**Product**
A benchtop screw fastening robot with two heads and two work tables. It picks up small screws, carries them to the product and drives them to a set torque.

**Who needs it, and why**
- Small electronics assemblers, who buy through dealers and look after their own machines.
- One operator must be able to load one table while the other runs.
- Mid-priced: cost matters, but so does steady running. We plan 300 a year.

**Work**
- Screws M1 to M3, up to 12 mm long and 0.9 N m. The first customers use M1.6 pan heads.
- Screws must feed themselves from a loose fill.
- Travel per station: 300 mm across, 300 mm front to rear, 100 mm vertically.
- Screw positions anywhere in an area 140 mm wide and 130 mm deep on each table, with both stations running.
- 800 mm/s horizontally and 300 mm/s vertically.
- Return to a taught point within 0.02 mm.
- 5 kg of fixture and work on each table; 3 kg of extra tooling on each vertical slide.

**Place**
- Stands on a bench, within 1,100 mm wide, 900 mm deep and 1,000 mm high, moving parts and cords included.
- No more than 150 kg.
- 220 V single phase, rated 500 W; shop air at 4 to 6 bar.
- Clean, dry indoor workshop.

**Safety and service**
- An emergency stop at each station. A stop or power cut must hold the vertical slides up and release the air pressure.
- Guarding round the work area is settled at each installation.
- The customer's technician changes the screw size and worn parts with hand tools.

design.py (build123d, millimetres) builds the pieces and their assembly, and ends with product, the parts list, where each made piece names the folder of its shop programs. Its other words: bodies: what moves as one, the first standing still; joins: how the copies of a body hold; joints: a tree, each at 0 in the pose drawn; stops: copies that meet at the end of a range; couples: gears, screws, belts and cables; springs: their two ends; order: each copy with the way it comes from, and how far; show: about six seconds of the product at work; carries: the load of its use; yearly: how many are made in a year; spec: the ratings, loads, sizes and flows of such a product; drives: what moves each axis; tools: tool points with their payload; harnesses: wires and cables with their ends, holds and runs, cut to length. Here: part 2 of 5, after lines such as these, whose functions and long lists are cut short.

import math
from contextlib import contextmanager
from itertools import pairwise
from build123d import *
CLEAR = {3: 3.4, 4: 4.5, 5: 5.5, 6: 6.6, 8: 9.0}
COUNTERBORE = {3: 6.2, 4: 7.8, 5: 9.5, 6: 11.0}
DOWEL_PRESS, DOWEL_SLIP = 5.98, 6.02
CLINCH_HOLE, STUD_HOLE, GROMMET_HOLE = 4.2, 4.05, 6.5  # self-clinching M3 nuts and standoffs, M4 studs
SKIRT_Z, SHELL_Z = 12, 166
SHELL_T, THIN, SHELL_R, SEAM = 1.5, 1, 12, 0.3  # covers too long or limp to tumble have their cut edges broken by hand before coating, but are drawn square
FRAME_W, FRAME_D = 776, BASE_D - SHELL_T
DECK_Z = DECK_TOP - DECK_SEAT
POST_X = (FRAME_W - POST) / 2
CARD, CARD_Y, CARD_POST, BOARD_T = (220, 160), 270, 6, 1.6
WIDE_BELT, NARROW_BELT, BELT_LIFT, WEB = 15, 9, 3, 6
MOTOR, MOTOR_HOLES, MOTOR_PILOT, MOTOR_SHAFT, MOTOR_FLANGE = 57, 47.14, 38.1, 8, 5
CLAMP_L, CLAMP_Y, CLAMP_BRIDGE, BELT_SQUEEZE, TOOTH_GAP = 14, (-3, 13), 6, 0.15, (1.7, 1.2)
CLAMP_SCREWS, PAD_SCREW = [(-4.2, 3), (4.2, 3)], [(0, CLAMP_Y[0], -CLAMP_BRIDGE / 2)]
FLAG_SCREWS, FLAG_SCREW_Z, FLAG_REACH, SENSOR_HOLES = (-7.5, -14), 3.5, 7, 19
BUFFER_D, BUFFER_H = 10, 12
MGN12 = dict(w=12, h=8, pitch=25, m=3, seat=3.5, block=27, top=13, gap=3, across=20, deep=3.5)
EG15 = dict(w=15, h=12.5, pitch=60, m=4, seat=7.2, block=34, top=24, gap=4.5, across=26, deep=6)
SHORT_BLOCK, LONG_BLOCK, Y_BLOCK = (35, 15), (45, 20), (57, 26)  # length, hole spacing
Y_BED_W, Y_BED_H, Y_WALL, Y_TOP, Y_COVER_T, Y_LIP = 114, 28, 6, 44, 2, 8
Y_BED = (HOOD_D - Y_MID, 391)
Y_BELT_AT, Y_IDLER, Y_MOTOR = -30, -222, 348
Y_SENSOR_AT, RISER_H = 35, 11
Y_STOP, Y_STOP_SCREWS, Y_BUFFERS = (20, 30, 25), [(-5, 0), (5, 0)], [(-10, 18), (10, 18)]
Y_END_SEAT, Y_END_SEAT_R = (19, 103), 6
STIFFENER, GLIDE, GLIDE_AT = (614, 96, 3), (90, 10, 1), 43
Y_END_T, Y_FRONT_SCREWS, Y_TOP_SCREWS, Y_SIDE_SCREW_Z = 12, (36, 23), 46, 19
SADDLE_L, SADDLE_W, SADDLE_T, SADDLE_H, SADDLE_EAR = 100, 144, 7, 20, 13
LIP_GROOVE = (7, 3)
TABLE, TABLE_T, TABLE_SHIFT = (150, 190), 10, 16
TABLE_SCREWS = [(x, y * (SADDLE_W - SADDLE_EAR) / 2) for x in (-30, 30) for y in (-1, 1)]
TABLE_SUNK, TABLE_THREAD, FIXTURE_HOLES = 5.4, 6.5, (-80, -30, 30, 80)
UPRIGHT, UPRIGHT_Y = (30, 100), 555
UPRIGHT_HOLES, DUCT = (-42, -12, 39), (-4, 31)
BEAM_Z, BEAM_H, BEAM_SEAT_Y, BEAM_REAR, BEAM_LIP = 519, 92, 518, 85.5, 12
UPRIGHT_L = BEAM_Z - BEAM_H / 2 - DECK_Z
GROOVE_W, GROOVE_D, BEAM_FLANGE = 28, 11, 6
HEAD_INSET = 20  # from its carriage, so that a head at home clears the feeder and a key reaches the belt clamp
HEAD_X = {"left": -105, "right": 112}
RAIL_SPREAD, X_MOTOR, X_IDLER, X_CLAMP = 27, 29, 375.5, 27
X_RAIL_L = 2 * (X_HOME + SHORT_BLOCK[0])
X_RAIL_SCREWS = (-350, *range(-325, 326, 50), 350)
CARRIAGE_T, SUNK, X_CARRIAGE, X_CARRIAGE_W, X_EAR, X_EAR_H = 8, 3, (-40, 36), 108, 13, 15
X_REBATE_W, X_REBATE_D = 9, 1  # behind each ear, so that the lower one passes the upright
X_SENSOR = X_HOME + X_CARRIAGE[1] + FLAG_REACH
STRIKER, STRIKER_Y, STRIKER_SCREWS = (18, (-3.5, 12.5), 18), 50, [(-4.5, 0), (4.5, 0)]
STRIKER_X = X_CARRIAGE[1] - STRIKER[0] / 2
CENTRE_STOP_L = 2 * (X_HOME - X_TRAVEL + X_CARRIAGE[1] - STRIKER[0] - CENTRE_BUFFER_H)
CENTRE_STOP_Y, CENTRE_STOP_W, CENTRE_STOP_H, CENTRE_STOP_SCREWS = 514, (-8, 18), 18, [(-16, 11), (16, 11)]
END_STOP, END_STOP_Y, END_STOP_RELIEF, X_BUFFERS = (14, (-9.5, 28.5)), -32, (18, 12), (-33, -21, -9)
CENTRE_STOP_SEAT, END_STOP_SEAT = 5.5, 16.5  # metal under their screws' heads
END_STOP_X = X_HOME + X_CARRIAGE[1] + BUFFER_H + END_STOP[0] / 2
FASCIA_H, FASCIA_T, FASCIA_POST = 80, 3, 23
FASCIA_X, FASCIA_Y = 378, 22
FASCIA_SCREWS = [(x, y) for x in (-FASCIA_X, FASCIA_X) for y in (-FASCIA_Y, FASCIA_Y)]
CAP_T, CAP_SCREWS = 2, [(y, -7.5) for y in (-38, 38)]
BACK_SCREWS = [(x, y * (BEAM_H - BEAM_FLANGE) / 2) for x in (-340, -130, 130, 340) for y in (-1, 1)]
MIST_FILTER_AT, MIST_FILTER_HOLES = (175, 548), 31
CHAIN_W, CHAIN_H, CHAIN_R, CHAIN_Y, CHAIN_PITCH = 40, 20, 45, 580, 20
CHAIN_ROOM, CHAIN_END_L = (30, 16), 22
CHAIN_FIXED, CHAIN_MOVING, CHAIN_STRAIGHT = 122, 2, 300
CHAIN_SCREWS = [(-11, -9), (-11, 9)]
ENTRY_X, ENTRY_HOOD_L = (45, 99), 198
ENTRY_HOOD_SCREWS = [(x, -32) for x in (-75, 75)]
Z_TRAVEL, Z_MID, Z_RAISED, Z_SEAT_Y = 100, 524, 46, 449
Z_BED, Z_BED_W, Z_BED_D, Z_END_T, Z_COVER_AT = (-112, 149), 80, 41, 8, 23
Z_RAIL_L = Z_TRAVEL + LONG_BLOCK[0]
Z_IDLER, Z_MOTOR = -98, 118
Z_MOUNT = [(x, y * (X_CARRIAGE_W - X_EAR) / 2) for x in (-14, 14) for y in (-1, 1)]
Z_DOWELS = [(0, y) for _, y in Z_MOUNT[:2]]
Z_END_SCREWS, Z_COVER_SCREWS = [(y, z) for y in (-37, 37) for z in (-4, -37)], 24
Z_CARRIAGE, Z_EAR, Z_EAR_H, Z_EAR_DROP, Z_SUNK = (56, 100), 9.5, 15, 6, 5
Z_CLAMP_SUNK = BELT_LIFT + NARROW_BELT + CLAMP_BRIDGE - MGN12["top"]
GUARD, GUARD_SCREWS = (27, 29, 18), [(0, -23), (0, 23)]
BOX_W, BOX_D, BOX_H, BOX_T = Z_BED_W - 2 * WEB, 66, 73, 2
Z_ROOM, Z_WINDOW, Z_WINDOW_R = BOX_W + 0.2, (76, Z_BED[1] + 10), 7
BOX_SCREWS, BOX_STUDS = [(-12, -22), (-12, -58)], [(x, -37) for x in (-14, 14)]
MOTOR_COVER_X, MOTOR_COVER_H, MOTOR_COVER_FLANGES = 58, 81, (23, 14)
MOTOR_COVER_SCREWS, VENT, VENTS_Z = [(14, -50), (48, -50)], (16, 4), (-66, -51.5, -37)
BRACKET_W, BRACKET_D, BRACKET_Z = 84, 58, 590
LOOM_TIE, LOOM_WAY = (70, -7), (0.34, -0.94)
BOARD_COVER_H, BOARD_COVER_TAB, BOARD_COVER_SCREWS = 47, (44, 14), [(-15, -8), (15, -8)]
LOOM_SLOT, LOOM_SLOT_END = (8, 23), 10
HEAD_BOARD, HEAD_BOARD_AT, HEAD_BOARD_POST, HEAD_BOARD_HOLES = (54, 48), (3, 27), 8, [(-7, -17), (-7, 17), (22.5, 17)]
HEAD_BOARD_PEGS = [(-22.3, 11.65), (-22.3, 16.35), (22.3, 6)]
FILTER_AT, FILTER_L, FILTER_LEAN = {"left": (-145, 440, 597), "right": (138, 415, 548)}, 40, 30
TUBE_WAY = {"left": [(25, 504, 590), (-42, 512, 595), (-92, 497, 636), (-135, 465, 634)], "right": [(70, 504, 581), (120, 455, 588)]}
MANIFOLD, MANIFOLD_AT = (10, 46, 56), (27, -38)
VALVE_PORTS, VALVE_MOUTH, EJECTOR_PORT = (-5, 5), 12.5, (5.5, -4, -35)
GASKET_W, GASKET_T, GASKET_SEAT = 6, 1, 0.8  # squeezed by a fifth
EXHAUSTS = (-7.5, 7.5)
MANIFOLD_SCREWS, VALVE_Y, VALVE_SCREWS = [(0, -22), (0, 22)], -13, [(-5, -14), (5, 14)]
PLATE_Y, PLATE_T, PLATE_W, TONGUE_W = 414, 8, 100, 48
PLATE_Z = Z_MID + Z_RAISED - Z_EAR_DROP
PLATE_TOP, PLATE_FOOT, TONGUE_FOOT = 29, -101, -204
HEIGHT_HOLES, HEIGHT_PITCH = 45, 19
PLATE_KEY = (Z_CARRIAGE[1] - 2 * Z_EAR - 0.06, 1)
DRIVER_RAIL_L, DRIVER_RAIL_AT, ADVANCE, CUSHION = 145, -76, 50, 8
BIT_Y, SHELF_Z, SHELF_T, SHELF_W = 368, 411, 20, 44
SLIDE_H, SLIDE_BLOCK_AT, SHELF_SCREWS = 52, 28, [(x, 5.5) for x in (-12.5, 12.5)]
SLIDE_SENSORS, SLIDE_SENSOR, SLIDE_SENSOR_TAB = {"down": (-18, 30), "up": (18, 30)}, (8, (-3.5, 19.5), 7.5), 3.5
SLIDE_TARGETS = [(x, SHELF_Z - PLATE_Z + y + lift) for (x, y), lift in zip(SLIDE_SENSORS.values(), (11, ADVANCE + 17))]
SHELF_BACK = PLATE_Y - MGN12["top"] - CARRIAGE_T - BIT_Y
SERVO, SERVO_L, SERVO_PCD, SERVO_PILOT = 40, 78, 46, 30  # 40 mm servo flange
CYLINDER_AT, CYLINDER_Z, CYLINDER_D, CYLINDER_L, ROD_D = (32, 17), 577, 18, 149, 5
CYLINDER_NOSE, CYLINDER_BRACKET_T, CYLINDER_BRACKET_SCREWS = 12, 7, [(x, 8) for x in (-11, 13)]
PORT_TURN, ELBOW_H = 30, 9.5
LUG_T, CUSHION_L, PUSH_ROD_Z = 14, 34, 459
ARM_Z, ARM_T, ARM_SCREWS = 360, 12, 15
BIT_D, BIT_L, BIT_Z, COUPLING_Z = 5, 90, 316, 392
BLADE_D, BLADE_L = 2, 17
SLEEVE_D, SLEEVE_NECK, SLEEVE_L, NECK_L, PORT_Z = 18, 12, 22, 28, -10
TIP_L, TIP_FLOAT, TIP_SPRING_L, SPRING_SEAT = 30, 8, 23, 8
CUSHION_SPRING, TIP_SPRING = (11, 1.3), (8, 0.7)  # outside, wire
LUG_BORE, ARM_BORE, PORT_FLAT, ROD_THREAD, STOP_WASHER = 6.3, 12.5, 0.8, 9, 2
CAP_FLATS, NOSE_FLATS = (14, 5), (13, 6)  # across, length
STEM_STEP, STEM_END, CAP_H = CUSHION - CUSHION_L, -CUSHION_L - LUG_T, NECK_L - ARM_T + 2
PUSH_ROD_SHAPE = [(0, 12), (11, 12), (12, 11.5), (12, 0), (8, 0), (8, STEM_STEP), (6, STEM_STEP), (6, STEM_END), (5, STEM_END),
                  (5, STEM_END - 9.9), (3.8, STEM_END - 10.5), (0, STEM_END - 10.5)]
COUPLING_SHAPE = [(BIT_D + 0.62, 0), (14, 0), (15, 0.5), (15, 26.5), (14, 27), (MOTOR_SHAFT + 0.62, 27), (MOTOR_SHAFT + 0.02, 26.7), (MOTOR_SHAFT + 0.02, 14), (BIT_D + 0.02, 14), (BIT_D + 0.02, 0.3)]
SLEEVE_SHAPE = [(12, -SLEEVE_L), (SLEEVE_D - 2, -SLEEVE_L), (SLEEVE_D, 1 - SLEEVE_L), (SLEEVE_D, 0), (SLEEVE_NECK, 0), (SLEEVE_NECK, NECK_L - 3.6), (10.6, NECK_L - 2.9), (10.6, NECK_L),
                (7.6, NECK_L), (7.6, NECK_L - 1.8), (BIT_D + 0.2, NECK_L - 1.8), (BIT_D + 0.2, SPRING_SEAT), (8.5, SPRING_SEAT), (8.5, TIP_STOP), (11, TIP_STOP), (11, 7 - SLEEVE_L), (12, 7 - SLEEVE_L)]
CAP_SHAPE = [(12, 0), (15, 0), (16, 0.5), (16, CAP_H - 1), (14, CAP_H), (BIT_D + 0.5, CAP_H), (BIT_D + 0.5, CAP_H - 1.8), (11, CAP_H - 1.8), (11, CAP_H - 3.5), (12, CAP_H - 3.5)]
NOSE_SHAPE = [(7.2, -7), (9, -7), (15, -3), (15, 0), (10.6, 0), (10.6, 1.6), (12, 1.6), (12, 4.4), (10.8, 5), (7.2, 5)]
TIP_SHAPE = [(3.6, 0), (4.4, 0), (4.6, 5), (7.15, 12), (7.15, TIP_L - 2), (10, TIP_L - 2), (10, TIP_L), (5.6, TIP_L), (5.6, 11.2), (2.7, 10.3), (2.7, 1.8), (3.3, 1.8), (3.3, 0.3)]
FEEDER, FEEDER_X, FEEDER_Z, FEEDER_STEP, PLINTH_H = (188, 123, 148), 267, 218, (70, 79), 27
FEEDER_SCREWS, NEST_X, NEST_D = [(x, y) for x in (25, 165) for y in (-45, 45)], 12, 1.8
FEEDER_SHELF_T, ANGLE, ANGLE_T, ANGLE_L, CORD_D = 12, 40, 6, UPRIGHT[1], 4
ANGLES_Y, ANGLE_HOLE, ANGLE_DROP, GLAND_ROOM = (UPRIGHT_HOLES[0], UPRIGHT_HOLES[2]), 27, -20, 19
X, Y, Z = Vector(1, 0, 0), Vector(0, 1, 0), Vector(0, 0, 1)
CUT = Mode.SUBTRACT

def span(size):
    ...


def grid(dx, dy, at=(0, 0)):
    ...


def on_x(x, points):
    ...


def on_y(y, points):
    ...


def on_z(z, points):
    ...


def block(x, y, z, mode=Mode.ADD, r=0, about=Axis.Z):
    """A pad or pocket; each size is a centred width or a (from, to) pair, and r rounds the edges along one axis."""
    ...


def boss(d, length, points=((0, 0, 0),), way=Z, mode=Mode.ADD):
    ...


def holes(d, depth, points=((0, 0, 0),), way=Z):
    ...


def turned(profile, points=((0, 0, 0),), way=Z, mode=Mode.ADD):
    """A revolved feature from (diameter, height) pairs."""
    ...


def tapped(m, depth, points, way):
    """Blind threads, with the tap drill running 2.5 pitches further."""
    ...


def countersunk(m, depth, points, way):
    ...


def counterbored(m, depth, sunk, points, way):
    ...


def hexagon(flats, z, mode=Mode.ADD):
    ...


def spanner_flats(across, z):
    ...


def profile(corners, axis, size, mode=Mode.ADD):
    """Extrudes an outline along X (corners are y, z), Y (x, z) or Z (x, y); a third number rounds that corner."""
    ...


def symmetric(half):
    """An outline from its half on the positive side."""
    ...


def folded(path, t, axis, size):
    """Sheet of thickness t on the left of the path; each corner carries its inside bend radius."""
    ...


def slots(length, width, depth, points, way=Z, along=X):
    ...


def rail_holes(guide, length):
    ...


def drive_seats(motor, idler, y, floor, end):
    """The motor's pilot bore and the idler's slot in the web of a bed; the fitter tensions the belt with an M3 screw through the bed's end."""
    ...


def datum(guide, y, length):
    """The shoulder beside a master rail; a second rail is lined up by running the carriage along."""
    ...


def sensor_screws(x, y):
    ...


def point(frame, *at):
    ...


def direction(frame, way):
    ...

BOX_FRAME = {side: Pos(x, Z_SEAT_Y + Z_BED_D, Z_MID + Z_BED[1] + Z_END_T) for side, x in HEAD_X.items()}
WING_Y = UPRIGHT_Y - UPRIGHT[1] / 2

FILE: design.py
def make_y_end_block():
    half, top = (Y_END_SEAT[1] - 0.1) / 2, Y_TOP - WEB - Y_COVER_T
    with BuildPart() as end:
        block(Y_END_T, 2 * half, (0, top), r=1, about=Axis.X)
        block((-Y_END_T, 1.5 - Y_END_T / 2), Y_BED_W, (top - 1.5, top), CUT)  # room for the cover's bend
        holes(4, Y_END_T, [(-Y_END_T / 2, s * Y_FRONT_SCREWS[0], Y_FRONT_SCREWS[1] - WEB) for s in (-1, 1)], X)
        tapped(4, 9, [(0, s * Y_TOP_SCREWS, top) for s in (-1, 1)], -Z)
        for s in (-1, 1):
            tapped(3, 7.5, [(0, s * half, Y_SIDE_SCREW_Z - WEB)], -s * Y)
    return end.part


def make_y_stop():
    """Stands beyond the rail's end with two buffers, which the guide block meets square on, one each side of its grease port."""
    length, width, height = Y_STOP
    with BuildPart() as stop:
        block(length, width, (0, height))
        holes(CLEAR[4], height, on_z(0, Y_STOP_SCREWS))
        tapped(4, 7, on_x(-length / 2, Y_BUFFERS), X)
    return stop.part


def make_y_cover():
    """Its top is z = 0 and the inside of its front flange x = 0."""
    half, length, t = Y_BED_W / 2, Y_BED[1] - Y_BED[0] + 2, Y_COVER_T
    with BuildPart() as cover:
        folded(symmetric([(half, -Y_LIP), (half, 0, 1)]), t, X, (2, length))
        folded([(4, 0), (-t, 0, 1), (-t, SHELL_Z - DECK_Z - Y_TOP + SEAM)], t, Y, Y_BED_W - 2 * (t + 1))
        holes(CLEAR[4], t, [(0, s * Y_FRONT_SCREWS[0], Y_FRONT_SCREWS[1] - Y_TOP) for s in (-1, 1)], -X)
        holes(CLEAR[4], t, [(length - 2 - Y_END_T / 2, s * Y_TOP_SCREWS, 0) for s in (-1, 1)], -Z)
    return cover.part


def make_cover_stiffener():
    """Spot welded under the cover, so that it bears a leaning hand."""
    with BuildPart() as strip:
        block(*STIFFENER[:2], (-STIFFENER[2], 0), r=3)
    return strip.part


def make_glide_strip():
    """A cover that is leant on lands here before its lips can touch the saddle."""
    with BuildPart() as strip:
        block(*GLIDE[:2], (0, GLIDE[2]))
    return strip.part


def make_sensor_riser():
    with BuildPart() as riser:
        block(10, SENSOR_HOLES + 9, (0, RISER_H))
        holes(CLEAR[3], RISER_H, on_z(0, sensor_screws(0, 0)))
        holes(CLEAR[5], RISER_H)
    return riser.part


Y_BLOCK_SCREWS = [p for x in span(Y_BLOCK[0]) for p in grid(Y_BLOCK[1], EG15["across"], (x, 0))]


def make_saddle():
    """Reaches round the cover; the table lies on its two ears."""
    half = SADDLE_W / 2
    with BuildPart() as saddle:
        profile(symmetric([(half, 0), (half, SADDLE_H), (half - SADDLE_EAR, SADDLE_H), (half - SADDLE_EAR, SADDLE_T)]), X, SADDLE_L)
        for s in (-1, 1):  # the cover's lips pass here
            block(SADDLE_L, (s * (half - SADDLE_EAR - LIP_GROOVE[0]), s * (half - SADDLE_EAR)), (SADDLE_T - LIP_GROOVE[1], SADDLE_T), CUT)
        counterbored(4, SADDLE_T, 4, on_z(SADDLE_T, Y_BLOCK_SCREWS), -Z)
        counterbored(3, SADDLE_T, 2.5, [(-x, Y_BELT_AT - y, SADDLE_T) for x, y in CLAMP_SCREWS], -Z)
        counterbored(4, SADDLE_H, TABLE_SUNK, on_z(0, TABLE_SCREWS), Z)
        tapped(3, 6, [(-SADDLE_L / 2, Y_SENSOR_AT - y, FLAG_SCREW_Z) for y in FLAG_SCREWS], X)
        tapped(6, 10, [(-SADDLE_L / 2, s * (half - SADDLE_EAR / 2), 8) for s in (-1, 1)], X)  # for a work stop
    return saddle.part


def make_table():
    """A plain top, screwed from below."""
    with BuildPart() as table:
        block(*TABLE, (0, TABLE_T), r=2)
        tapped(4, TABLE_THREAD, [(x - TABLE_SHIFT, y, 0) for x, y in TABLE_SCREWS], Z)
        tapped(5, 10, [(TABLE[0] / 2, y, TABLE_T / 2) for y in FIXTURE_HOLES], -X)  # the work's fixture is screwed against the rear edge
    return table.part


# ---------------------------------------------------------------- Uprights and bridge

GLAND_AT = (9, FEEDER_Z - FEEDER_SHELF_T + ANGLE_DROP - DECK_Z)


def make_upright(s):
    """Hollow section; the looms climb in its rear chamber."""
    half = UPRIGHT[0] / 2
    with BuildPart() as upright:
        block(*UPRIGHT, (0, UPRIGHT_L), r=1.5)
        for chamber in (DUCT, (UPRIGHT_HOLES[0] + 8, UPRIGHT_HOLES[1] - 8)):
            block(UPRIGHT[0] - 8, chamber, (0, UPRIGHT_L), CUT, r=3)
        tapped(8, 21, [(0, y, 0) for y in UPRIGHT_HOLES[::2]], Z)
        tapped(8, 20, [(0, y, UPRIGHT_L) for y in UPRIGHT_HOLES[1:]], -Z)
        for y, z, way in ((UPRIGHT_HOLES[1], 0, Z), (UPRIGHT_HOLES[0], UPRIGHT_L, -Z)):
            turned([(0, 0), (DOWEL_PRESS, 0), (DOWEL_PRESS, 8), (0, 9.8)], [(0, y, z)], way, CUT)
        tapped(5, 13, [(s * half, y, GLAND_AT[1]) for y in ANGLES_Y], -s * X)
        holes(12, 5, on_x(s * half, [GLAND_AT]), -s * X)  # M12 x 1.5 for the feeder cord's gland
        tapped(5, 8, [(-s * half, y, UPRIGHT_L - 56) for y in (-10, 37)], s * X)  # accessory holes
    return upright.part


def make_beam():
    """The rails lie on z = 0, the belts in the groove between them; motors and looms fill the channel behind the web."""
    half, back = BEAM_H / 2, -GROOVE_D - WEB
    inner = half - BEAM_FLANGE
    depth = lambda y: BEAM_SEAT_Y - y
    with BuildPart() as beam:
        profile(symmetric([(GROOVE_W / 2, -GROOVE_D, 0.5), (GROOVE_W / 2, 0, 0.5), (half - 4, 0, 0.5), (half - 4, BEAM_LIP, 1), (half, BEAM_LIP, 1),
                           (half, -BEAM_REAR, 0.5), (inner, -BEAM_REAR, 0.5), (inner, back, 1)]), X, FRAME_W)
        datum(MGN12, -RAIL_SPREAD, X_RAIL_L)
        tapped(5, 12, [(x, half, depth(CENTRE_STOP_Y + y)) for x, y in CENTRE_STOP_SCREWS], -Y)
        tapped(3, 6, [(x, s * RAIL_SPREAD, 0) for x in X_RAIL_SCREWS for s in (-1, 1)], -Z)
        tapped(4, 10, on_z(0, FASCIA_SCREWS), -Z)
        tapped(3, 8, on_z(-BEAM_REAR, BACK_SCREWS), Z)
        for s in (-1, 1):
            drive_seats(s * X_MOTOR, s * X_IDLER, 0, -GROOVE_D, s * FRAME_W / 2)
            tapped(4, 8, on_z(back, grid(MOTOR_HOLES, MOTOR_HOLES, (s * X_MOTOR, 0))), Z)
            tapped(3, 6, on_z(0, sensor_screws(s * X_SENSOR, s * RAIL_SPREAD)), -Z)
            holes(GROMMET_HOLE, -back, [(s * X_SENSOR, s * RAIL_SPREAD, 0)], -Z)
            tapped(5, 10, [(s * END_STOP_X, s * END_STOP_Y, 0)], -Z)
            tapped(4, 8, on_x(s * FRAME_W / 2, CAP_SCREWS), -s * X)
            holes(CLEAR[8], BEAM_FLANGE, [(s * POST_X, -half, depth(UPRIGHT_Y + y)) for y in UPRIGHT_HOLES[1:]], Y)
            holes(CLEAR[8], BEAM_FLANGE, [(s * POST_X, half, depth(UPRIGHT_Y + y)) for y in UPRIGHT_HOLES[1:]], -Y)  # for the key
            holes(DOWEL_SLIP, 4, [(s * POST_X, -half, depth(UPRIGHT_Y + UPRIGHT_HOLES[0]))], Y)
            block((s * (POST_X - 14), s * (POST_X + 11)), (-half, -inner), (depth(UPRIGHT_Y + DUCT[0]), depth(UPRIGHT_Y + DUCT[1])), CUT, r=5, about=Axis.Y)
            block((s * ENTRY_X[0], s * ENTRY_X[1]), (inner, half), (depth(CHAIN_Y) - 16, depth(CHAIN_Y) + 16), CUT, r=5, about=Axis.Y)
            holes(3, BEAM_FLANGE, [(s * (CHAIN_FIXED + x), half, depth(CHAIN_Y + y)) for x, y in CHAIN_SCREWS], -Y)
        holes(3, BEAM_FLANGE, [(x, half, depth(CHAIN_Y + y)) for x, y in ENTRY_HOOD_SCREWS], -Y)
        holes(20.5, BEAM_FLANGE, [(MIST_FILTER_AT[0], -half, depth(MIST_FILTER_AT[1]))], Y)
        holes(3, BEAM_FLANGE, [(MIST_FILTER_AT[0] + x, -half, depth(MIST_FILTER_AT[1])) for x in span(MIST_FILTER_HOLES)], Y)
    return beam.part


def make_fascia():
    half = FASCIA_H / 2
    with BuildPart() as strip:
        profile(symmetric([(half, 0, 0.5), (half, FASCIA_T, 2), (half - 4, FASCIA_T), (half - 5, FASCIA_T - 0.7), (half - 6, FASCIA_T)]), X, FRAME_W - 1)
        holes(CLEAR[4], FASCIA_T, on_z(0, FASCIA_SCREWS))
    return strip.part


def make_beam_cap():
    with BuildPart() as cap:
        block((0, CAP_T), BEAM_H, (-BEAM_REAR - SHELL_T, FASCIA_POST + FASCIA_T), r=2, about=Axis.X)
        holes(CLEAR[4], CAP_T, on_x(0, CAP_SCREWS), X)
    return cap.part


def make_beam_back():
    with BuildPart() as sheet:
        block(FRAME_W - 1, BEAM_H, (-SHELL_T, 0), r=1)
        block(2 * X_MOTOR + MOTOR + 1, MOTOR + 1, (-SHELL_T, 0), CUT, r=12)
        holes(CLEAR[3], SHELL_T, on_z(0, BACK_SCREWS), -Z)
    return sheet.part


def make_entry_hood():
    half, top = CHAIN_W / 2 + 3, CHAIN_H + 2
    with BuildPart() as hood:
        folded([(half, 0), (half, top, 1), (-half, top, 1), (-half, 1, 1), (-half - 14, 1)], THIN, X, ENTRY_HOOD_L)
        holes(CLEAR[3], 1, on_z(0, ENTRY_HOOD_SCREWS))
    return hood.part


X_BLOCKS = grid(SHORT_BLOCK[0], 2 * RAIL_SPREAD)
X_BLOCK_SCREWS = [p for at in X_BLOCKS for p in grid(SHORT_BLOCK[1], MGN12["across"], at)]


def make_x_carriage():
    """Its two ears reach round the fascia and carry the Z bed."""
    half = X_CARRIAGE_W / 2
    with BuildPart() as carriage:
        profile(symmetric([(half, 0), (half, X_EAR_H), (half - X_EAR, X_EAR_H), (half - X_EAR, CARRIAGE_T)]), X, X_CARRIAGE)
        for s in (-1, 1):
            block(X_CARRIAGE, (s * (half - X_REBATE_W), s * half), (0, X_REBATE_D), CUT)
        counterbored(3, CARRIAGE_T, SUNK, on_z(CARRIAGE_T, X_BLOCK_SCREWS + [(X_CLAMP + x, y) for x, y in CLAMP_SCREWS]), -Z)
        holes(5, X_EAR_H, [(x - HEAD_INSET, y, 0) for x, y in Z_MOUNT])
        holes(DOWEL_PRESS, X_EAR_H, [(x - HEAD_INSET, y, 0) for x, y in Z_DOWELS])
        counterbored(3, X_EAR_H, 3.5, [(STRIKER_X + x, s * STRIKER_Y, X_EAR_H) for x, _ in STRIKER_SCREWS for s in (-1, 1)], -Z)
        tapped(4, 6, [(X_CARRIAGE[1], y, CARRIAGE_T / 2) for y in X_BUFFERS], -X)
        tapped(4, 7, [(X_CARRIAGE[0], 0, CARRIAGE_T / 2)], X)
        tapped(3, 6, [(X_CARRIAGE[1], RAIL_SPREAD + y, FLAG_SCREW_Z) for y in FLAG_SCREWS], -X)
    return carriage.part


def make_striker():
    """Reaches back over the beam from the carriage's upper ear, and meets the centre stop's buffer square on."""
    length, height, reach = STRIKER
    with BuildPart() as striker:
        block(length, height, (-reach, 0))
        tapped(3, 11, on_z(0, STRIKER_SCREWS), -Z)
    return striker.part


def make_centre_stop():
    """Lies on top of the beam with a buffer at each end."""
    with BuildPart() as stop:
        block(CENTRE_STOP_L, CENTRE_STOP_W, (0, CENTRE_STOP_H))
        counterbored(5, CENTRE_STOP_H, CENTRE_STOP_H - CENTRE_STOP_SEAT, on_z(CENTRE_STOP_H, CENTRE_STOP_SCREWS), -Z)
        for s in (-1, 1):
            tapped(4, 7, [(s * CENTRE_STOP_L / 2, 0, CENTRE_STOP_H / 2)], -s * X)
    return stop.part


def make_end_stop():
    """Reaches over the idler to meet the carriage's three buffers, and carries one corner of the fascia."""
    length, width = END_STOP
    with BuildPart() as stop:
        block(length, width, (0, FASCIA_POST))
        block(length, (END_STOP_RELIEF[0], width[1]), (0, END_STOP_RELIEF[1]), CUT)
        counterbored(5, FASCIA_POST, FASCIA_POST - END_STOP_SEAT, [(0, 0, FASCIA_POST)], -Z)
        holes(CLEAR[4], FASCIA_POST, [(FASCIA_X - END_STOP_X, -FASCIA_Y - END_STOP_Y, 0)])
    return stop.part


def make_mist_filter():
    with BuildPart() as unit:
        block(MIST_FILTER_HOLES + 8, 24, (-5, 0), r=5)
        turned([(0, 19), (20, 19), (20, -14), (19, -14), (19, -55), (15, -59), (0, -59)])
        holes(CLEAR[3], 5, [(x, 0, -5) for x in span(MIST_FILTER_HOLES)])
    return unit.part


def make_chain_end():
    """End link with a comb for ties; the chain leaves it toward +x."""
    with BuildPart() as end:
        block((-CHAIN_END_L, 0), CHAIN_W, (0, 2))
        for s in (-1, 1):
            profile([(0, 0), (0, CHAIN_H), (-CHAIN_END_L, CHAIN_H, 8), (-CHAIN_END_L, 0)], Y, (s * CHAIN_ROOM[0] / 2, s * CHAIN_W / 2))
        for x, y in (((-3, 0), CHAIN_W), ((-18, 0), 5), ((-18, -16), 9)):
            block(x, y, (CHAIN_H - 2, CHAIN_H))
        countersunk(3, 2, on_z(2, CHAIN_SCREWS), -Z)
    return end.part


def chain_runs(side):
    """The lengths of the lower and the upper run."""
    shift = abs(HEAD_X[side]) + CHAIN_MOVING - CHAIN_FIXED
    return (CHAIN_STRAIGHT + shift) / 2, (CHAIN_STRAIGHT - shift) / 2


def make_chain(length=0):
    """A straight run of links or, without a length, the half turn between the runs."""
    mid = CHAIN_H / 2
    with BuildPart() as chain:  # the links of a run as one solid
        with BuildLine(Plane.XZ) as path:
            if length:
                Line((0, mid), (length, mid))
            else:
                CenterArc((0, mid + CHAIN_R), CHAIN_R, -90, 180)
        with BuildSketch(Plane.YZ):
            with Locations((0, mid)):
                Rectangle(CHAIN_W, CHAIN_H)
                Rectangle(*CHAIN_ROOM, mode=CUT)
        sweep(path=path.wire())
        links = round(path.wire().length / CHAIN_PITCH)
        with Locations(*(Plane(path.wire() @ (k / links), x_dir=path.wire() % (k / links), z_dir=Y) for k in range(1, links))):
            Box(8, CHAIN_H + 2, CHAIN_ROOM[0], mode=CUT)  # gaps between the cross bars
            with Locations((0, 0, -CHAIN_W / 2), (0, 0, CHAIN_W / 2)):
                Box(1, CHAIN_H + 2, 2, mode=CUT)
                Cylinder(3, 3, mode=CUT)
    return chain.part


# ---------------------------------------------------------------- Z units

Z_BED_SCREWS, Z_BED_DOWELS = ([(BEAM_Z - Z_MID + y, x) for x, y in spots] for spots in (Z_MOUNT, Z_DOWELS))
Z_SENSOR = (Z_TRAVEL + Z_CARRIAGE[0]) / 2 + FLAG_REACH
Z_BLOCK_SCREWS = [p for s in (-1, 1) for p in grid(LONG_BLOCK[1], MGN12["across"], (0, s * RAIL_SPREAD))]
BOX_NUTS = {-1: BOX_SCREWS + MOTOR_COVER_SCREWS, 1: BOX_SCREWS + [(MANIFOLD_AT[0] + y, MANIFOLD_AT[1] + z) for y, z in MANIFOLD_SCREWS]}


def make_z_bed():
    """Grooved box section with the rails on z = 0; the motor sits in a window of its rear wall."""
    half = Z_BED_W / 2
    with BuildPart() as bed:
        block(Z_BED, Z_BED_W, (-Z_BED_D, 0), r=1, about=Axis.X)
        block(Z_BED, Z_ROOM, (WEB - Z_BED_D, -WEB), CUT, r=0.5, about=Axis.X)
        for s in (-1, 1):
            profile([(s * half, -13), (s * (half - 1.5), -14.5), (s * (half - 1.5), -19.5), (s * half, -21)], X, Z_BED, CUT)
            countersunk(3, WEB, [(Z_BED[1] + Z_END_T + z, s * half, -Z_BED_D - y) for y, z in BOX_SCREWS], -s * Y)
        block(Z_WINDOW, Z_ROOM, (-Z_BED_D, WEB + 0.5 - Z_BED_D), CUT, r=Z_WINDOW_R)
        datum(MGN12, -RAIL_SPREAD, Z_BED)
        drive_seats(Z_MOTOR, Z_IDLER, 0, 0, Z_BED[0])
        holes(4, WEB, on_z(0, grid(MOTOR_HOLES, MOTOR_HOLES, (Z_MOTOR, 0)) + [(x, -RAIL_SPREAD) for x in span(Z_RAIL_L + BUFFER_D)]), -Z)
        holes(3, WEB, on_z(0, [(x, s * RAIL_SPREAD) for x in rail_holes(MGN12, Z_RAIL_L) for s in (-1, 1)]), -Z)
        tapped(3, 7, on_z(0, sensor_screws(Z_SENSOR, RAIL_SPREAD)), -Z)
        holes(GROMMET_HOLE, WEB, [(Z_SENSOR, RAIL_SPREAD, 0)], -Z)
        holes(3, WEB, [(wheel + x, y, 0) for wheel in (Z_MOTOR, Z_IDLER) for x, y in GUARD_SCREWS], -Z)
        holes(COUNTERBORE[5], WEB, on_z(0, Z_BED_SCREWS), -Z)
        holes(CLEAR[5], WEB, on_z(-Z_BED_D, Z_BED_SCREWS))
        holes(DOWEL_SLIP, WEB, on_z(-Z_BED_D, Z_BED_DOWELS))
        tapped(3, 9, on_x(Z_BED[0], Z_END_SCREWS), X)
        tapped(3, 9, on_x(Z_BED[1], Z_END_SCREWS), -X)
        holes(18, WEB, [(Z_IDLER, 0, -Z_BED_D)])  # for the socket on the idler's nut
    return bed.part


def make_z_end_plate():
    with BuildPart() as plate:
        profile(symmetric([(Z_BED_W / 2, -Z_BED_D, 1), (Z_BED_W / 2, 12), (Z_BED_W / 2 - 3, 17, 7), (Z_BED_W / 2 - 3, Z_COVER_AT, 1)]), X, (0, Z_END_T))
        holes(CLEAR[3], Z_END_T, on_x(0, Z_END_SCREWS), X)
        tapped(3, 7, [(Z_END_T / 2, s * Z_COVER_SCREWS, Z_COVER_AT) for s in (-1, 1)], -Z)
    return plate.part


def make_z_cover():
    half = Z_BED_W / 2 - 1
    with BuildPart() as cover:
        folded(symmetric([(half, -4), (half, THIN, 1)]), THIN, X, (Z_BED[0] - Z_END_T, Z_BED[1] + Z_END_T))
        holes(CLEAR[3], 1, [(x, s * Z_COVER_SCREWS, 0) for x in (Z_BED[0] - Z_END_T / 2, Z_BED[1] + Z_END_T / 2) for s in (-1, 1)])
    return cover.part


def make_belt_guard():
    """Keeps a finger in the side slot from the belt's nip."""
    length, width, height = GUARD
    with BuildPart() as guard:
        folded(symmetric([(GUARD_SCREWS[1][1] + 4, THIN), (width / 2, THIN, 1), (width / 2, height, 1)]), THIN, X, length)
        holes(CLEAR[3], THIN, on_z(0, GUARD_SCREWS))
    return guard.part


def make_z_carriage():
    """Its ears reach round the cover, and hang lower than its blocks so that the bit comes down to a fixture on the table."""
    length, half = Z_CARRIAGE[0], Z_CARRIAGE[1] / 2
    ear = half - Z_EAR
    with BuildPart() as carriage:
        profile(symmetric([(half, 0), (half, Z_EAR_H), (ear, Z_EAR_H), (ear, 5), (ear - 8.5, 5), (ear - 8.5, CARRIAGE_T)]), X, (-length / 2 - Z_EAR_DROP, length / 2))
        block((-length, -length / 2), 2 * (ear - 4), (0, Z_EAR_H), CUT, r=7)
        for s in (-1, 1):
            block((length / 2 - Z_EAR_DROP, length), (s * (ear - 8.5), s * 2 * half), (0, Z_EAR_H), CUT, r=7)
        block(CLAMP_L + 6, (CLAMP_Y[0] - 2.5, CLAMP_Y[1] + 0.8), (0, Z_CLAMP_SUNK), CUT, r=3.5)
        counterbored(3, CARRIAGE_T, Z_SUNK, on_z(CARRIAGE_T, Z_BLOCK_SCREWS), -Z)
        countersunk(3, CARRIAGE_T, on_z(CARRIAGE_T, CLAMP_SCREWS), -Z)
        holes(4, Z_EAR_H, on_z(0, grid(2 * HEIGHT_PITCH, 2 * HEIGHT_HOLES, (-Z_EAR_DROP, 0))))
        tapped(3, 6, [(length / 2, RAIL_SPREAD + y, FLAG_SCREW_Z) for y in FLAG_SCREWS], -X)
    return carriage.part


def make_motor_box():
    """Reaches over the Z motor and carries the manifold and the chain bracket; the origin is the middle of its top front edge, and its sides reach into the bed."""
    half, t = BOX_W / 2, BOX_T
    with BuildPart() as box:
        folded(symmetric([(half, -BOX_H), (half, 0, t)]), t, Y, (SEAM, BOX_D - 2 * t - 1))
        folded([(BOX_D, -44), (BOX_D, 0, t), (BOX_D - 10, 0)], t, X, BOX_W - 4 * t)
        for s in (-1, 1):
            block((s * half, s * (half - t)), (-18, 1), (-BOX_H + 6, -Z_END_T - 4))
            holes(CLINCH_HOLE, t, on_x(s * half, BOX_NUTS[s]), -s * X)
        holes(STUD_HOLE, t, on_y(BOX_D, BOX_STUDS), -Y)
    return box.part


def make_motor_cover():
    """Shuts in the motor, the valve and the ejector, which exhausts through three slots; it shares its origin with the motor box."""
    left, right, low, bend = -BOX_W / 2 - THIN, MOTOR_COVER_X, -MOTOR_COVER_H, THIN + 1
    (front, rear), (y, z) = MOTOR_COVER_FLANGES, MANIFOLD_AT
    with BuildPart() as cover:
        folded([(right, low), (right, THIN, 1), (left, THIN, 1), (left, low)], THIN, Y, (SEAM, BOX_D))
        for edge in ((0, SEAM + bend), (BOX_D - bend, BOX_D)):
            block((right - bend, right), edge, (low, THIN), CUT)
        folded([(right - front, SEAM), (right, SEAM, 1), (right, BOX_D, 1), (right - rear, BOX_D)], THIN, Z, (low, THIN - bend))
        slots(*VENT, THIN, [(right, y + VALVE_Y + 3, v) for v in VENTS_Z], -X, Y)
        slots(20, 10, THIN, [(right, y - VALVE_Y, z)], -X, Z)  # for the cylinder's hoses
        holes(8, THIN, [((BOX_W + MANIFOLD[0]) / 2, y - VALVE_Y, 0)])  # for the speed controller's needle
        holes(CLEAR[3], THIN, on_x(left, MOTOR_COVER_SCREWS), X)
    return cover.part


CHAIN_Z = BEAM_Z + BEAM_H / 2
BRACKET_H = CHAIN_Z + 2 * CHAIN_R - BRACKET_Z
BRACKET_Y = Z_SEAT_Y + Z_BED_D + BOX_D

def make_chain_bracket(s):
    """Channel behind the motor box: the chain ends on its top, the head board stands on its floor, and an arm holds the spindle's loom."""
    (u, v), (board_x, board_y), half = LOOM_TIE, HEAD_BOARD_AT, BRACKET_W / 2
    posts = [(board_x + x, board_y + s * y) for x, y in HEAD_BOARD_HOLES]
    with BuildPart() as bracket:
        folded([(BRACKET_D, BRACKET_H), (0, BRACKET_H, BOX_T), (0, 0, BOX_T), (BRACKET_D, 0)], BOX_T, X, BRACKET_W)
        block(BRACKET_W - 28, (0, BOX_T), (10, 42), CUT, r=5, about=Axis.Y)
        for k in (-1, 1):
            block((k * CHAIN_END_L, k * BRACKET_W), (0, BRACKET_D), (50, BRACKET_H + 10), CUT, r=3, about=Axis.Y)
        profile([(half, 10), (u - 9, 10, 2), (u - 9, v - 8, 2), (u + 9, v - 8, 2), (u + 9, v + 7, 2), (u - 1, v + 7, 2), (u - 1, 24, 4), (half, 24)],
                Z, (0, BOX_T))  # cranked, so that the chain's bend clears it at home
        holes(CLEAR[4], BOX_T, [(u - k * LOOM_WAY[1], v + k * LOOM_WAY[0], 0) for k in span(10)])  # for the cable tie
        holes(CLEAR[4], BOX_T, [(x, 0, BOX_FRAME["left"].position.Z + z - BRACKET_Z) for x, z in BOX_STUDS], Y)
        holes(CLINCH_HOLE, BOX_T, [(CHAIN_MOVING + x, CHAIN_Y - BRACKET_Y + y, BRACKET_H) for x, y in CHAIN_SCREWS], -Z)
        holes(CLINCH_HOLE, BOX_T, [(x, BRACKET_D + y, BRACKET_H) for x, y in BOARD_COVER_SCREWS], -Z)
        holes(CLINCH_HOLE, BOX_T, on_z(0, posts))
        holes(CLEAR[4], BOX_T, on_z(BRACKET_H, posts[:2]), -Z)  # for the key on the board's screws
        if s < 0:
            mirror(about=Plane.YZ, mode=Mode.REPLACE)
    return bracket.part


def make_board_cover():
    """Slides over the head board from the rear, with a slot in each side for the looms; the origin is the middle of the bracket's top rear edge."""
    (width, lap), half, front, roof = BOARD_COVER_TAB, BRACKET_W / 2, BOX_T + SEAM - BRACKET_D, BOARD_COVER_H - BRACKET_H
    foot, bend = BOX_T + SEAM - BRACKET_H, THIN + 1
    with BuildPart() as cover:
        folded([(1 - lap, 0), (1, 0, 1), (1, roof - bend)], THIN, X, width)
        folded(symmetric([(half, front), (half, 1 + THIN, 1)]), THIN, Z, (foot, roof - bend))
        folded(symmetric([(half, roof - 2 * bend), (half, roof, 1)]), THIN, Y, (front, 0))
        block(THIN, (front, 0), (roof - THIN, roof), CUT)  # the roof's two halves meet here
        block(BRACKET_W, (front - 10, -LOOM_SLOT_END), tuple(z - BRACKET_H for z in LOOM_SLOT), CUT, r=4, about=Axis.X)
        block(BRACKET_W, (front, front + BOX_T), (foot, LOOM_SLOT[0] - BRACKET_H), CUT)  # clears the bracket's bend
        holes(CLEAR[3], THIN, on_z(0, BOARD_COVER_SCREWS))
    return cover.part


def make_head_board():
    with BuildPart() as board:
        block(*HEAD_BOARD, (0, BOARD_T))
        holes(3.2, BOARD_T, on_z(0, HEAD_BOARD_HOLES))
        holes(3, BOARD_T, on_z(0, HEAD_BOARD_PEGS))  # Micro-Fit 43045 pegs
    return board.part


def make_manifold():
    """One gallery feeds the cylinder valve and the ejector from a port at the rear; the valve's two exhausts leave at the top and the bottom."""
    t, width, height = MANIFOLD
    ports = [(t, s * VALVE_Y, 0) for s in (-1, 1)] + [(t, -VALVE_Y, z) for z in EXHAUSTS]
    with BuildPart() as plate:
        block((0, t), width, height)
        turned([(0, 0), (5, 0), (5, 5), (4.2, 5), (4.2, width - 7), (0, width - 6.2)], [(t / 2, width / 2, 0)], -Y, CUT)
        for s, z in zip((-1, 1), EXHAUSTS):
            floor = height / 2 - abs(z) + 2
            turned([(0, 0), (5, 0), (5, 5), (4.2, 5), (4.2, floor), (0, floor + 0.8)], [(t / 2, -VALVE_Y, s * height / 2)], -s * Z, CUT)
        holes(2.4, t / 2, ports, -X)
        counterbored(3, t, 3.5, on_x(t, MANIFOLD_SCREWS), -X)
        holes(3, t, [(0, s * VALVE_Y + y, z) for s in (-1, 1) for y, z in VALVE_SCREWS], X)
    return plate.part


def gasket_outline(exhausts):
    """On the floor of the recess in a valve's base."""
    with BuildSketch(Plane.YZ.offset(GASKET_SEAT)) as face:
        RectangleRounded(GASKET_W, GASKET_W + 2 * max(exhausts, default=0), 2)
    return face.sketch


def make_gasket(exhausts=()):
    """Comes captive in its valve, and seals each port against the manifold's flat face."""
    with BuildPart() as gasket:
        extrude(gasket_outline(exhausts), GASKET_T, dir=-X)
        holes(3, GASKET_T, [(GASKET_SEAT, 0, z) for z in (0, *exhausts)], -X)
    return gasket.part


def make_valve(ports=(), exhausts=()):
    """Base-mounted unit with its solenoid on top: push-in ports on its face or, on the ejector, one underneath."""
    with BuildPart() as valve:
        block((0, 11), 18, (-30, 20), r=1)
        block((0, 10), 16, (20, 36), r=2)
        if ports:
            boss(9, 5, [(VALVE_MOUTH, 0, z) for z in ports], -X)
        else:
            boss(9, 5, [EJECTOR_PORT])
            holes(4, 8, [EJECTOR_PORT])
            slots(13, 3, 3, [(11, 0, z) for z in (-21, -7, 7)], -X, Y)  # exhaust vents
        counterbored(3, 11, SUNK, on_x(11, VALVE_SCREWS), -X)
        holes(2.4, 5, [(0, 0, z) for z in (0, *exhausts)], X)
        extrude(gasket_outline(exhausts), GASKET_SEAT, dir=-X, mode=CUT)
    return valve.part


def make_fitting():
    """M5 push-in fitting for 4 mm tube."""
    with BuildPart() as fitting:
        turned([(0, -3), (5, -3), (5, 0), (7.8, 0), (7.8, 12), (6, 12), (6, 13), (8, 13), (8, 14), (0, 14)])
        hexagon(8, (0, 4))
        holes(2.5, 17, [(0, 0, -3)])
    return fitting.part


def make_speed_controller():
    """Needle throttle with a sintered silencer, for an M5 exhaust port."""
    with BuildPart() as throttle:
        turned([(0, -3), (5, -3), (5, 0), (7.5, 0), (7.5, 8), (3, 8), (3, 13), (0, 13)])
        hexagon(8, (0, 3))
        hexagon(5.5, (8, 10))  # the needle's lock nut
        holes(2.5, 10, [(0, 0, -3)])
        holes(2, 8, [(-4, 0, 5.5)], X)  # the sinter's pores as one hole
    return throttle.part


def make_elbow():
    """M5 swivel elbow for 4 mm tube."""
    with BuildPart() as elbow:
        turned([(0, -3), (5, -3), (5, 0), (7.8, 0), (7.8, 13), (6, 14), (0, 14)])
        hexagon(8, (0, 4))
        turned([(0, 0), (6, 0), (6, 4.5), (8, 4.5), (8, 12), (6, 12), (6, 13), (8, 13), (8, 14), (0, 14)], [(0, 0, ELBOW_H)], X)
        holes(2.5, ELBOW_H + 5, [(0, 0, -3)])
        holes(2.2, 14, [(0, 0, ELBOW_H)], X)
    return elbow.part


def make_vacuum_filter():
    with BuildPart() as unit:
        half = [(4, FILTER_L / 2), (9, FILTER_L / 2), (9, 12), (14, 11)]
        turned(half + [(d, -z) for d, z in reversed(half)])
    return unit.part


def board_cover_frame(side):
    return Pos(HEAD_X[side], BRACKET_Y + BRACKET_D, BRACKET_Z + BRACKET_H)


def manifold_frame(side):
    return BOX_FRAME[side] * Pos(BOX_W / 2, *MANIFOLD_AT)


def filter_frame(side):
    return Pos(HEAD_X[side], 0, 0) * Pos(*FILTER_AT[side]) * Rot(-FILTER_LEAN, 0, 0)


def ejector_port(side):
    return Vector(point(manifold_frame(side) * Pos(MANIFOLD[0], VALVE_Y, 0), *EJECTOR_PORT))


def make_vacuum_tube(side):
    """From the ejector's port, which is its origin, to the filter that hangs on it."""
    port, down = ejector_port(side), Vector(direction(filter_frame(side), -Z))
    mouth = Vector(point(filter_frame(side), 0, 0, FILTER_L / 2)) - port
    with BuildPart() as tube:
        with BuildLine() as path:
            Line(8 * Z, -Z)
            Spline(-Z, *(Vector(p) + HEAD_X[side] * X - port for p in TUBE_WAY[side]), mouth - down, tangents=(-Z, down))
            Line(mouth - down, mouth + 8 * down)
        with BuildSketch(Plane.XY.offset(8)):
            Circle(2)
            Circle(1.25, mode=CUT)
        sweep(path=path.wire())
    return tube.part


# ---------------------------------------------------------------- Heads

def make_head_plate():
    """Its front is z = 0; two rows of holes set the head's height, and its back keys in between the carriage's ears."""
    with BuildPart() as plate:
        profile(symmetric([(TONGUE_W / 2, TONGUE_FOOT, 1), (TONGUE_W / 2, PLATE_FOOT, 7), (PLATE_W / 2, PLATE_FOOT, 2), (PLATE_W / 2, PLATE_TOP, 2)]), Z, (-PLATE_T, 0))
        for s in (-1, 1):
            block((s * PLATE_KEY[0] / 2, s * PLATE_W), (TONGUE_FOOT, PLATE_TOP), (-PLATE_T, PLATE_KEY[1] - PLATE_T), CUT)
        holes(4, PLATE_T, on_z(0, SLIDE_TARGETS), -Z)
        holes(CLEAR[4], PLATE_T, [(s * HEIGHT_HOLES, k * HEIGHT_PITCH, 0) for s in (-1, 1) for k in range(-4, 2)], -Z)
        holes(3, PLATE_T, [(0, DRIVER_RAIL_AT + y, 0) for y in rail_holes(MGN12, DRIVER_RAIL_L)], -Z)
        holes(4, PLATE_T, [(x, CYLINDER_Z + z - PLATE_Z, 0) for x, z in CYLINDER_BRACKET_SCREWS], -Z)
        countersunk(4, PLATE_T, [(s * ARM_SCREWS, ARM_Z + ARM_T / 2 - PLATE_Z, -PLATE_T) for s in (-1, 1)], Z)
    return plate.part


def make_cylinder_bracket():
    """The origin is where the cylinder's shoulder seats."""
    back, left = PLATE_Y - BIT_Y - CYLINDER_AT[1], -CYLINDER_AT[0] - 17
    with BuildPart() as bracket:
        profile([(left, back), (left, back - 14, 2), (-12, back - 14, 7), (-12, -12, 4), (11, -12, 4), (11, back)], Z, (-CYLINDER_BRACKET_T, 0))
        block((left, -13), (back - 8, back), (0, 15))
        holes(10.5, CYLINDER_BRACKET_T, way=-Z)  # the cylinder's M10 x 1 nose is lined up in it before its nut is tightened
        holes(CLEAR[4], 8, [(x - CYLINDER_AT[0], back, z) for x, z in CYLINDER_BRACKET_SCREWS], -Y)
    return bracket.part


CYLINDER_PORTS = (8, CYLINDER_L - 8)


def make_cylinder():
    d, length = CYLINDER_D, CYLINDER_L
    with BuildPart() as barrel:
        turned([(0, -CYLINDER_NOSE), (10, -CYLINDER_NOSE), (10, 0), (d + 2, 0), (d + 2, 16), (d, 18), (d, length - 18), (d + 2, length - 16), (d + 2, length), (13, length), (13, length + 10), (0, length + 10)])
        holes(ROD_D + 0.06, CYLINDER_NOSE + length + 10, [(0, 0, -CYLINDER_NOSE)])
        holes(16, ADVANCE + 14, [(0, 0, 38)])
        for z in CYLINDER_PORTS:
            holes(10, 2, [(d / 2, 0, z)], X)
            holes(5, 4, [(d / 2, 0, z)], -X)
    return barrel.part


def make_cylinder_rod():
    """Through rod with its piston, and the cap and lock nut that set the stroke."""
    stop, foot = CYLINDER_L + 10, PUSH_ROD_Z + 3 - CYLINDER_Z
    with BuildPart() as rod:
        turned([(0, foot), (ROD_D, foot), (ROD_D, 40), (15.9, 40), (15.9, 52), (ROD_D, 52), (ROD_D, stop), (15, stop), (15, stop + 7), (12, stop + 7),
                (12, stop + 9), (16, stop + 9), (16, stop + 76), (0, stop + 76)])
        fillet(rod.faces().sort_by(Axis.Z)[-1].edges(), 5)
    return rod.part


def make_push_rod():
    """Collar that screws on the cylinder rod, with a stem that guides the cushion spring; its step ends the cushion's travel, and its M5 thread runs out under the stop washer."""
    with BuildPart() as rod:
        turned(PUSH_ROD_SHAPE)
        tapped(5, ROD_THREAD, [(0, 0, PUSH_ROD_SHAPE[0][1])], -Z)
    return rod.part


def make_cushion_spring():
    with BuildPart() as spring:  # the coils as their envelope
        boss(CUSHION_SPRING[0], CUSHION_L)
        holes(CUSHION_SPRING[0] - 2 * CUSHION_SPRING[1], CUSHION_L)
    return spring.part


def make_tip_spring():
    """Presses with 6 N as fitted; a full vacuum draws the tip in with 4.5 N."""
    with BuildPart() as spring:  # the coils as their envelope
        boss(TIP_SPRING[0], TIP_SPRING_L)
        holes(TIP_SPRING[0] - 2 * TIP_SPRING[1], TIP_SPRING_L)
    return spring.part


def make_driver_slide():
    """Stands on the guide block; z = 0 is its back and y = 0 its lower edge."""
    with BuildPart() as slide:
        block(SHELF_W, (0, SLIDE_H), (0, CARRIAGE_T))
        counterbored(3, CARRIAGE_T, SUNK, on_z(CARRIAGE_T, grid(MGN12["across"], LONG_BLOCK[1], (0, SLIDE_BLOCK_AT))), -Z)
        holes(4, CARRIAGE_T, on_z(0, SHELF_SCREWS))
        holes(3, CARRIAGE_T, on_z(0, SLIDE_SENSORS.values()))
    return slide.part


def make_slide_sensor():
    """Flat inductive switch behind the driver slide; it senses a screw's head in the head plate across 1.5 mm."""
    width, length, height = SLIDE_SENSOR
    with BuildPart() as sensor:
        block(width, length, (0, SLIDE_SENSOR_TAB))
        block(width, (4, length[1]), (0, height))
        holes(CLEAR[3], SLIDE_SENSOR_TAB)
    return sensor.part


SERVO_SCREWS = [(k * SERVO_PCD / 2 * math.cos(math.radians(45)), -k * SERVO_PCD / 2 * math.sin(math.radians(45))) for k in (-1, 1)]


def make_driver_shelf():
    """Carries the spindle servo; its lug takes the cylinder's push."""
    half, (x, y) = SHELF_W / 2, CYLINDER_AT
    with BuildPart() as shelf:
        profile([(-half, SHELF_BACK), (-half, -half, 2), (half, -half, 2), (half, y - 10, 7), (x + 9, y - 10, 3), (x + 9, SHELF_BACK, 3)], Z, (0, SHELF_T))
        block((half, x + 10), 60, (LUG_T, SHELF_T), CUT)
        holes(17, SHELF_T)
        holes(SERVO_PILOT + 0.05, 3, [(0, 0, SHELF_T)], -Z)
        holes(LUG_BORE, LUG_T, [(x, y, 0)])
        tapped(4, 8.5, on_z(SHELF_T, SERVO_SCREWS), -Z)
        counterbored(4, half + SHELF_BACK, 4.5, on_y(-half, SHELF_SCREWS), Y)
    return shelf.part


def make_servo():
    with BuildPart() as motor:
        block(SERVO, SERVO, (0, 5), r=3)
        profile(symmetric([(6, -20), (20, -6), (20, 6), (6, 20)]), Z, (5, SERVO_L))
        block(SERVO, SERVO, (5, SERVO_L - 22), r=4)
        block(SERVO - 1, SERVO - 1, (SERVO_L - 21, SERVO_L), r=5)  # encoder cap
        for x, y in SERVO_SCREWS:
            block((0.74 * x, 2 * x), (0.74 * y, 2 * y), (5, SERVO_L), CUT, r=4)
        block((SERVO / 2, SERVO / 2 + 11), 18, (8, 30), r=2)  # socket
        boss(SERVO_PILOT, 2.5, way=-Z)
        holes(CLEAR[4], 5, on_z(0, SERVO_SCREWS))
        turned([(0, -2.5), (8.06, -2.5), (8.06, 9.95), (19, 9.95), (19, 48.05), (8.06, 48.05), (8.06, 70), (0, 70)], mode=CUT)
    return motor.part


def make_servo_rotor():
    with BuildPart() as rotor:
        turned([(0, -25), (7, -25), (MOTOR_SHAFT, -24.5), (MOTOR_SHAFT, 10), (18, 10), (18, 48), (MOTOR_SHAFT, 48), (MOTOR_SHAFT, 68), (0, 68)])
        block(8, (-5, -3.5), (-25, -6), CUT)
    return rotor.part


BIT_SCREWS, SHAFT_SCREW = (4, 10), 20


def make_coupling():
    """Joins the servo's shaft to the bit; one set screw bears on the shaft's flat and two on the bit's."""
    with BuildPart() as coupling:
        turned(COUPLING_SHAPE)
        holes(3, 8, [(0, 0, z) for z in (*BIT_SCREWS, SHAFT_SCREW)], -Y)
    return coupling.part


def make_bit():
    with BuildPart() as bit:
        turned([(0, 0), (0.8, 0), (BLADE_D, 1.2), (BLADE_D, BLADE_L), (BIT_D, BLADE_L + 2), (BIT_D, BIT_L - 1.5), (BIT_D - 1.2, BIT_L), (0, BIT_L)])
        for x, y in grid(0.5, 0.5):  # PH0 flutes
            block((x, 8 * x), (y, 8 * y), (0, 3), CUT)
        flat = 0.5 - BIT_D / 2
        profile([(flat, BIT_L), (flat, BIT_L - 12), (flat - 1, BIT_L - 15), (flat - 1, BIT_L)], X, BIT_D, CUT)  # the end and the flat are ramped to pass the O-ring
    return bit.part


def make_nozzle_arm():
    back = PLATE_Y - BIT_Y
    with BuildPart() as arm:
        profile(symmetric([(13, -13, 4), (13, back - 16, 7), (TONGUE_W / 2, back - 16, 2), (TONGUE_W / 2, back)]), Z, (0, ARM_T))
        holes(ARM_BORE, ARM_T)
        tapped(4, 10, [(s * ARM_SCREWS, back, ARM_T / 2) for s in (-1, 1)], -Y)
    return arm.part


def make_vacuum_sleeve():
    """Its shoulder is z = 0; the bit runs in the neck, under an O-ring, and the chamber below has the air port."""
    with BuildPart() as sleeve:
        turned(SLEEVE_SHAPE)
        block((SLEEVE_D / 2 - PORT_FLAT, SLEEVE_D), SLEEVE_D, (PORT_Z - 6, PORT_Z + 6), CUT)
        holes(5, SLEEVE_D, [(0, 0, PORT_Z)], X)
    return sleeve.part


def make_sleeve_cap():
    """M12 x 1 cap nut: shuts the O-ring in, and clamps the sleeve in the arm once the bit has centred it."""
    with BuildPart() as cap:
        turned(CAP_SHAPE)
        spanner_flats(CAP_FLATS[0], (CAP_H - CAP_FLATS[1], CAP_H))
    return cap.part


def make_nozzle_nose():
    """Nickel-plated bronze bush with an M12 x 1 thread, in which the suction tip slides."""
    with BuildPart() as nose:
        turned(NOSE_SHAPE)
        spanner_flats(NOSE_FLATS[0], (NOSE_SHAPE[0][1], NOSE_SHAPE[0][1] + NOSE_FLATS[1]))
    return nose.part


def make_suction_tip():
    """Vacuum holds the head of an ISO 7045 M1.6 screw against the shoulder in its mouth, z = 0; each screw size has its own tip and bit, and those over 0.9 N m take a larger driver."""
    with BuildPart() as tip:
        turned(TIP_SHAPE)
    return tip.part


# ---------------------------------------------------------------- Feeders; x runs outward from the nose

def make_feeder_shelf():
    outer, post = FEEDER[0] + 13, FRAME_W / 2 + 0.5 - FEEDER_X
    front, rear = WING_Y - 0.5 - BIT_Y, WING_Y + UPRIGHT[1] - BIT_Y
    with BuildPart() as shelf:
        profile([(8, -62.5, 3), (outer, -62.5, 3), (outer, rear, 3), (post, rear, 3), (post, front), (post - UPRIGHT[0], front, 3), (8, 66, 3)], Z, FEEDER_SHELF_T)
        holes(CLEAR[4], FEEDER_SHELF_T, on_z(-FEEDER_SHELF_T / 2, FEEDER_SCREWS))
        holes(CLEAR[5], FEEDER_SHELF_T, [(post - 0.5 + ANGLE_HOLE, UPRIGHT_Y + y - BIT_Y, -FEEDER_SHELF_T / 2) for y in ANGLES_Y])
    return shelf.part


def make_shelf_angle(s):
    with BuildPart() as angle:
        profile([(0, 0), (0, ANGLE), (ANGLE_T, ANGLE), (ANGLE_T, ANGLE_T), (ANGLE, ANGLE_T), (ANGLE, 0)], Y, ANGLE_L)
        holes(CLEAR[5], ANGLE_T, [(0, -s * y, -ANGLE_DROP) for y in ANGLES_Y], X)
        holes(GLAND_ROOM, ANGLE_T, [(0, -s * GLAND_AT[0], -ANGLE_DROP)], X)
        holes(5, ANGLE_T, [(ANGLE_HOLE, -s * y, 0) for y in ANGLES_Y])
    return angle.part


HOPPER = ((92, 156), 88)
FEEDER_CASE_SCREWS = [(82, 141), (166, 141), (182, 110), (182, 43), (88, 71), (30, 71), (6, 47)]


def make_feeder():
    (length, width, height), (step, low) = FEEDER, FEEDER_STEP
    with BuildPart() as case:
        profile([(0, PLINTH_H), (length, PLINTH_H), (length, height, 3), (step, height, 3), (step, low, 2), (0, low, 3)], Y, width)
        block(*HOPPER, (low - 10, height), CUT, r=3)  # screw chamber
        block((0, 20), 22, (42, low), CUT)  # slot under the nest
        block((step - 1, HOPPER[0][0] + 1), 26, (low, low + 26), CUT)  # passing window
        for s in (-1, 1):
            holes(6, 1, on_y(s * width / 2, FEEDER_CASE_SCREWS), -s * Y)
            turned([(0, -1), (5.4, -1), (5.4, 0), (3.6, 0.8), (2, 0.8), (0, -0.5)], on_y(s * width / 2, FEEDER_CASE_SCREWS), s * Y)  # screw heads
        boss(5, 1.5, on_x(step, [(y, z) for y in (22, 44) for z in (116, 132)]), -X)  # lamps and timer keys
        holes(4, 14, on_z(PLINTH_H, FEEDER_SCREWS))
        holes(6, 1, on_x(0, [(y, 34) for y in (-54, -23, 0, 23)]), X)
    return case.part


def make_feeder_plinth():
    with BuildPart() as plinth:
        block((0, FEEDER[0]), FEEDER[1], (0, PLINTH_H), r=2)
        holes(CLEAR[4], PLINTH_H, on_z(0, FEEDER_SCREWS))
        for s in (-1, 1):
            boss(6, 1.5, [(x, s * FEEDER[1] / 2, 6) for x in (22, 164)], s * Y)
    return plinth.part


def make_feeder_lid():
    with BuildPart() as lid:
        block((HOPPER[0][0] - 2, HOPPER[0][1] + 2), HOPPER[1] + 20, (0, 2), r=3)
        boss(12, 4, [(HOPPER[0][1] - 12, 0, 2)])
    return lid.part


def make_feeder_knob():
    with BuildPart() as knob:
        turned([(0, 0), (16, 0), (16, 3), (12, 5), (0, 5)])
    return knob.part


def make_feeder_display():
    with BuildPart() as display:
        block((-1.5, 0), (-48, -6), (108, 142), r=2, about=Axis.X)
        block((-1.5, -1), (-44, -10), (124, 138), CUT)
        boss(5, 1, [(-1.5, y, 115) for y in (-40, -27, -14)], -X)
    return display.part


def make_feeder_track():
    """Vibrating rail, holding plate, escapement wheel with its nest, and the light beam's two heads; z = 0 is the nose's top."""
    with BuildPart() as track:
        block((3, 60), 64, (0, 2), r=3)
        boss(32, 3, [(NEST_X + 14, 0, 2)])
        boss(9, 5, [(NEST_X + 14, 0, 5)])
        block((42, HOPPER[0][1] - 4), 10, (0.5, 12))
        block((42, HOPPER[0][1] - 4), NEST_D, (3, 12), CUT)
        block((44, 66), (5, 24), (0.5, 17))
        block((44, 66), (-6, 24), (15, 17))
        boss(8, 5, [(50, 15, 17), (61, 15, 17)])
        block((48, 64), (-28, -14), (0.5, 14))
        for s in (-1, 1):
            block((NEST_X - 6, NEST_X + 6), (s * 19, s * 30), (2, 9))
        holes(NEST_D, 5, [(NEST_X, 0, 0)])
    return track.part
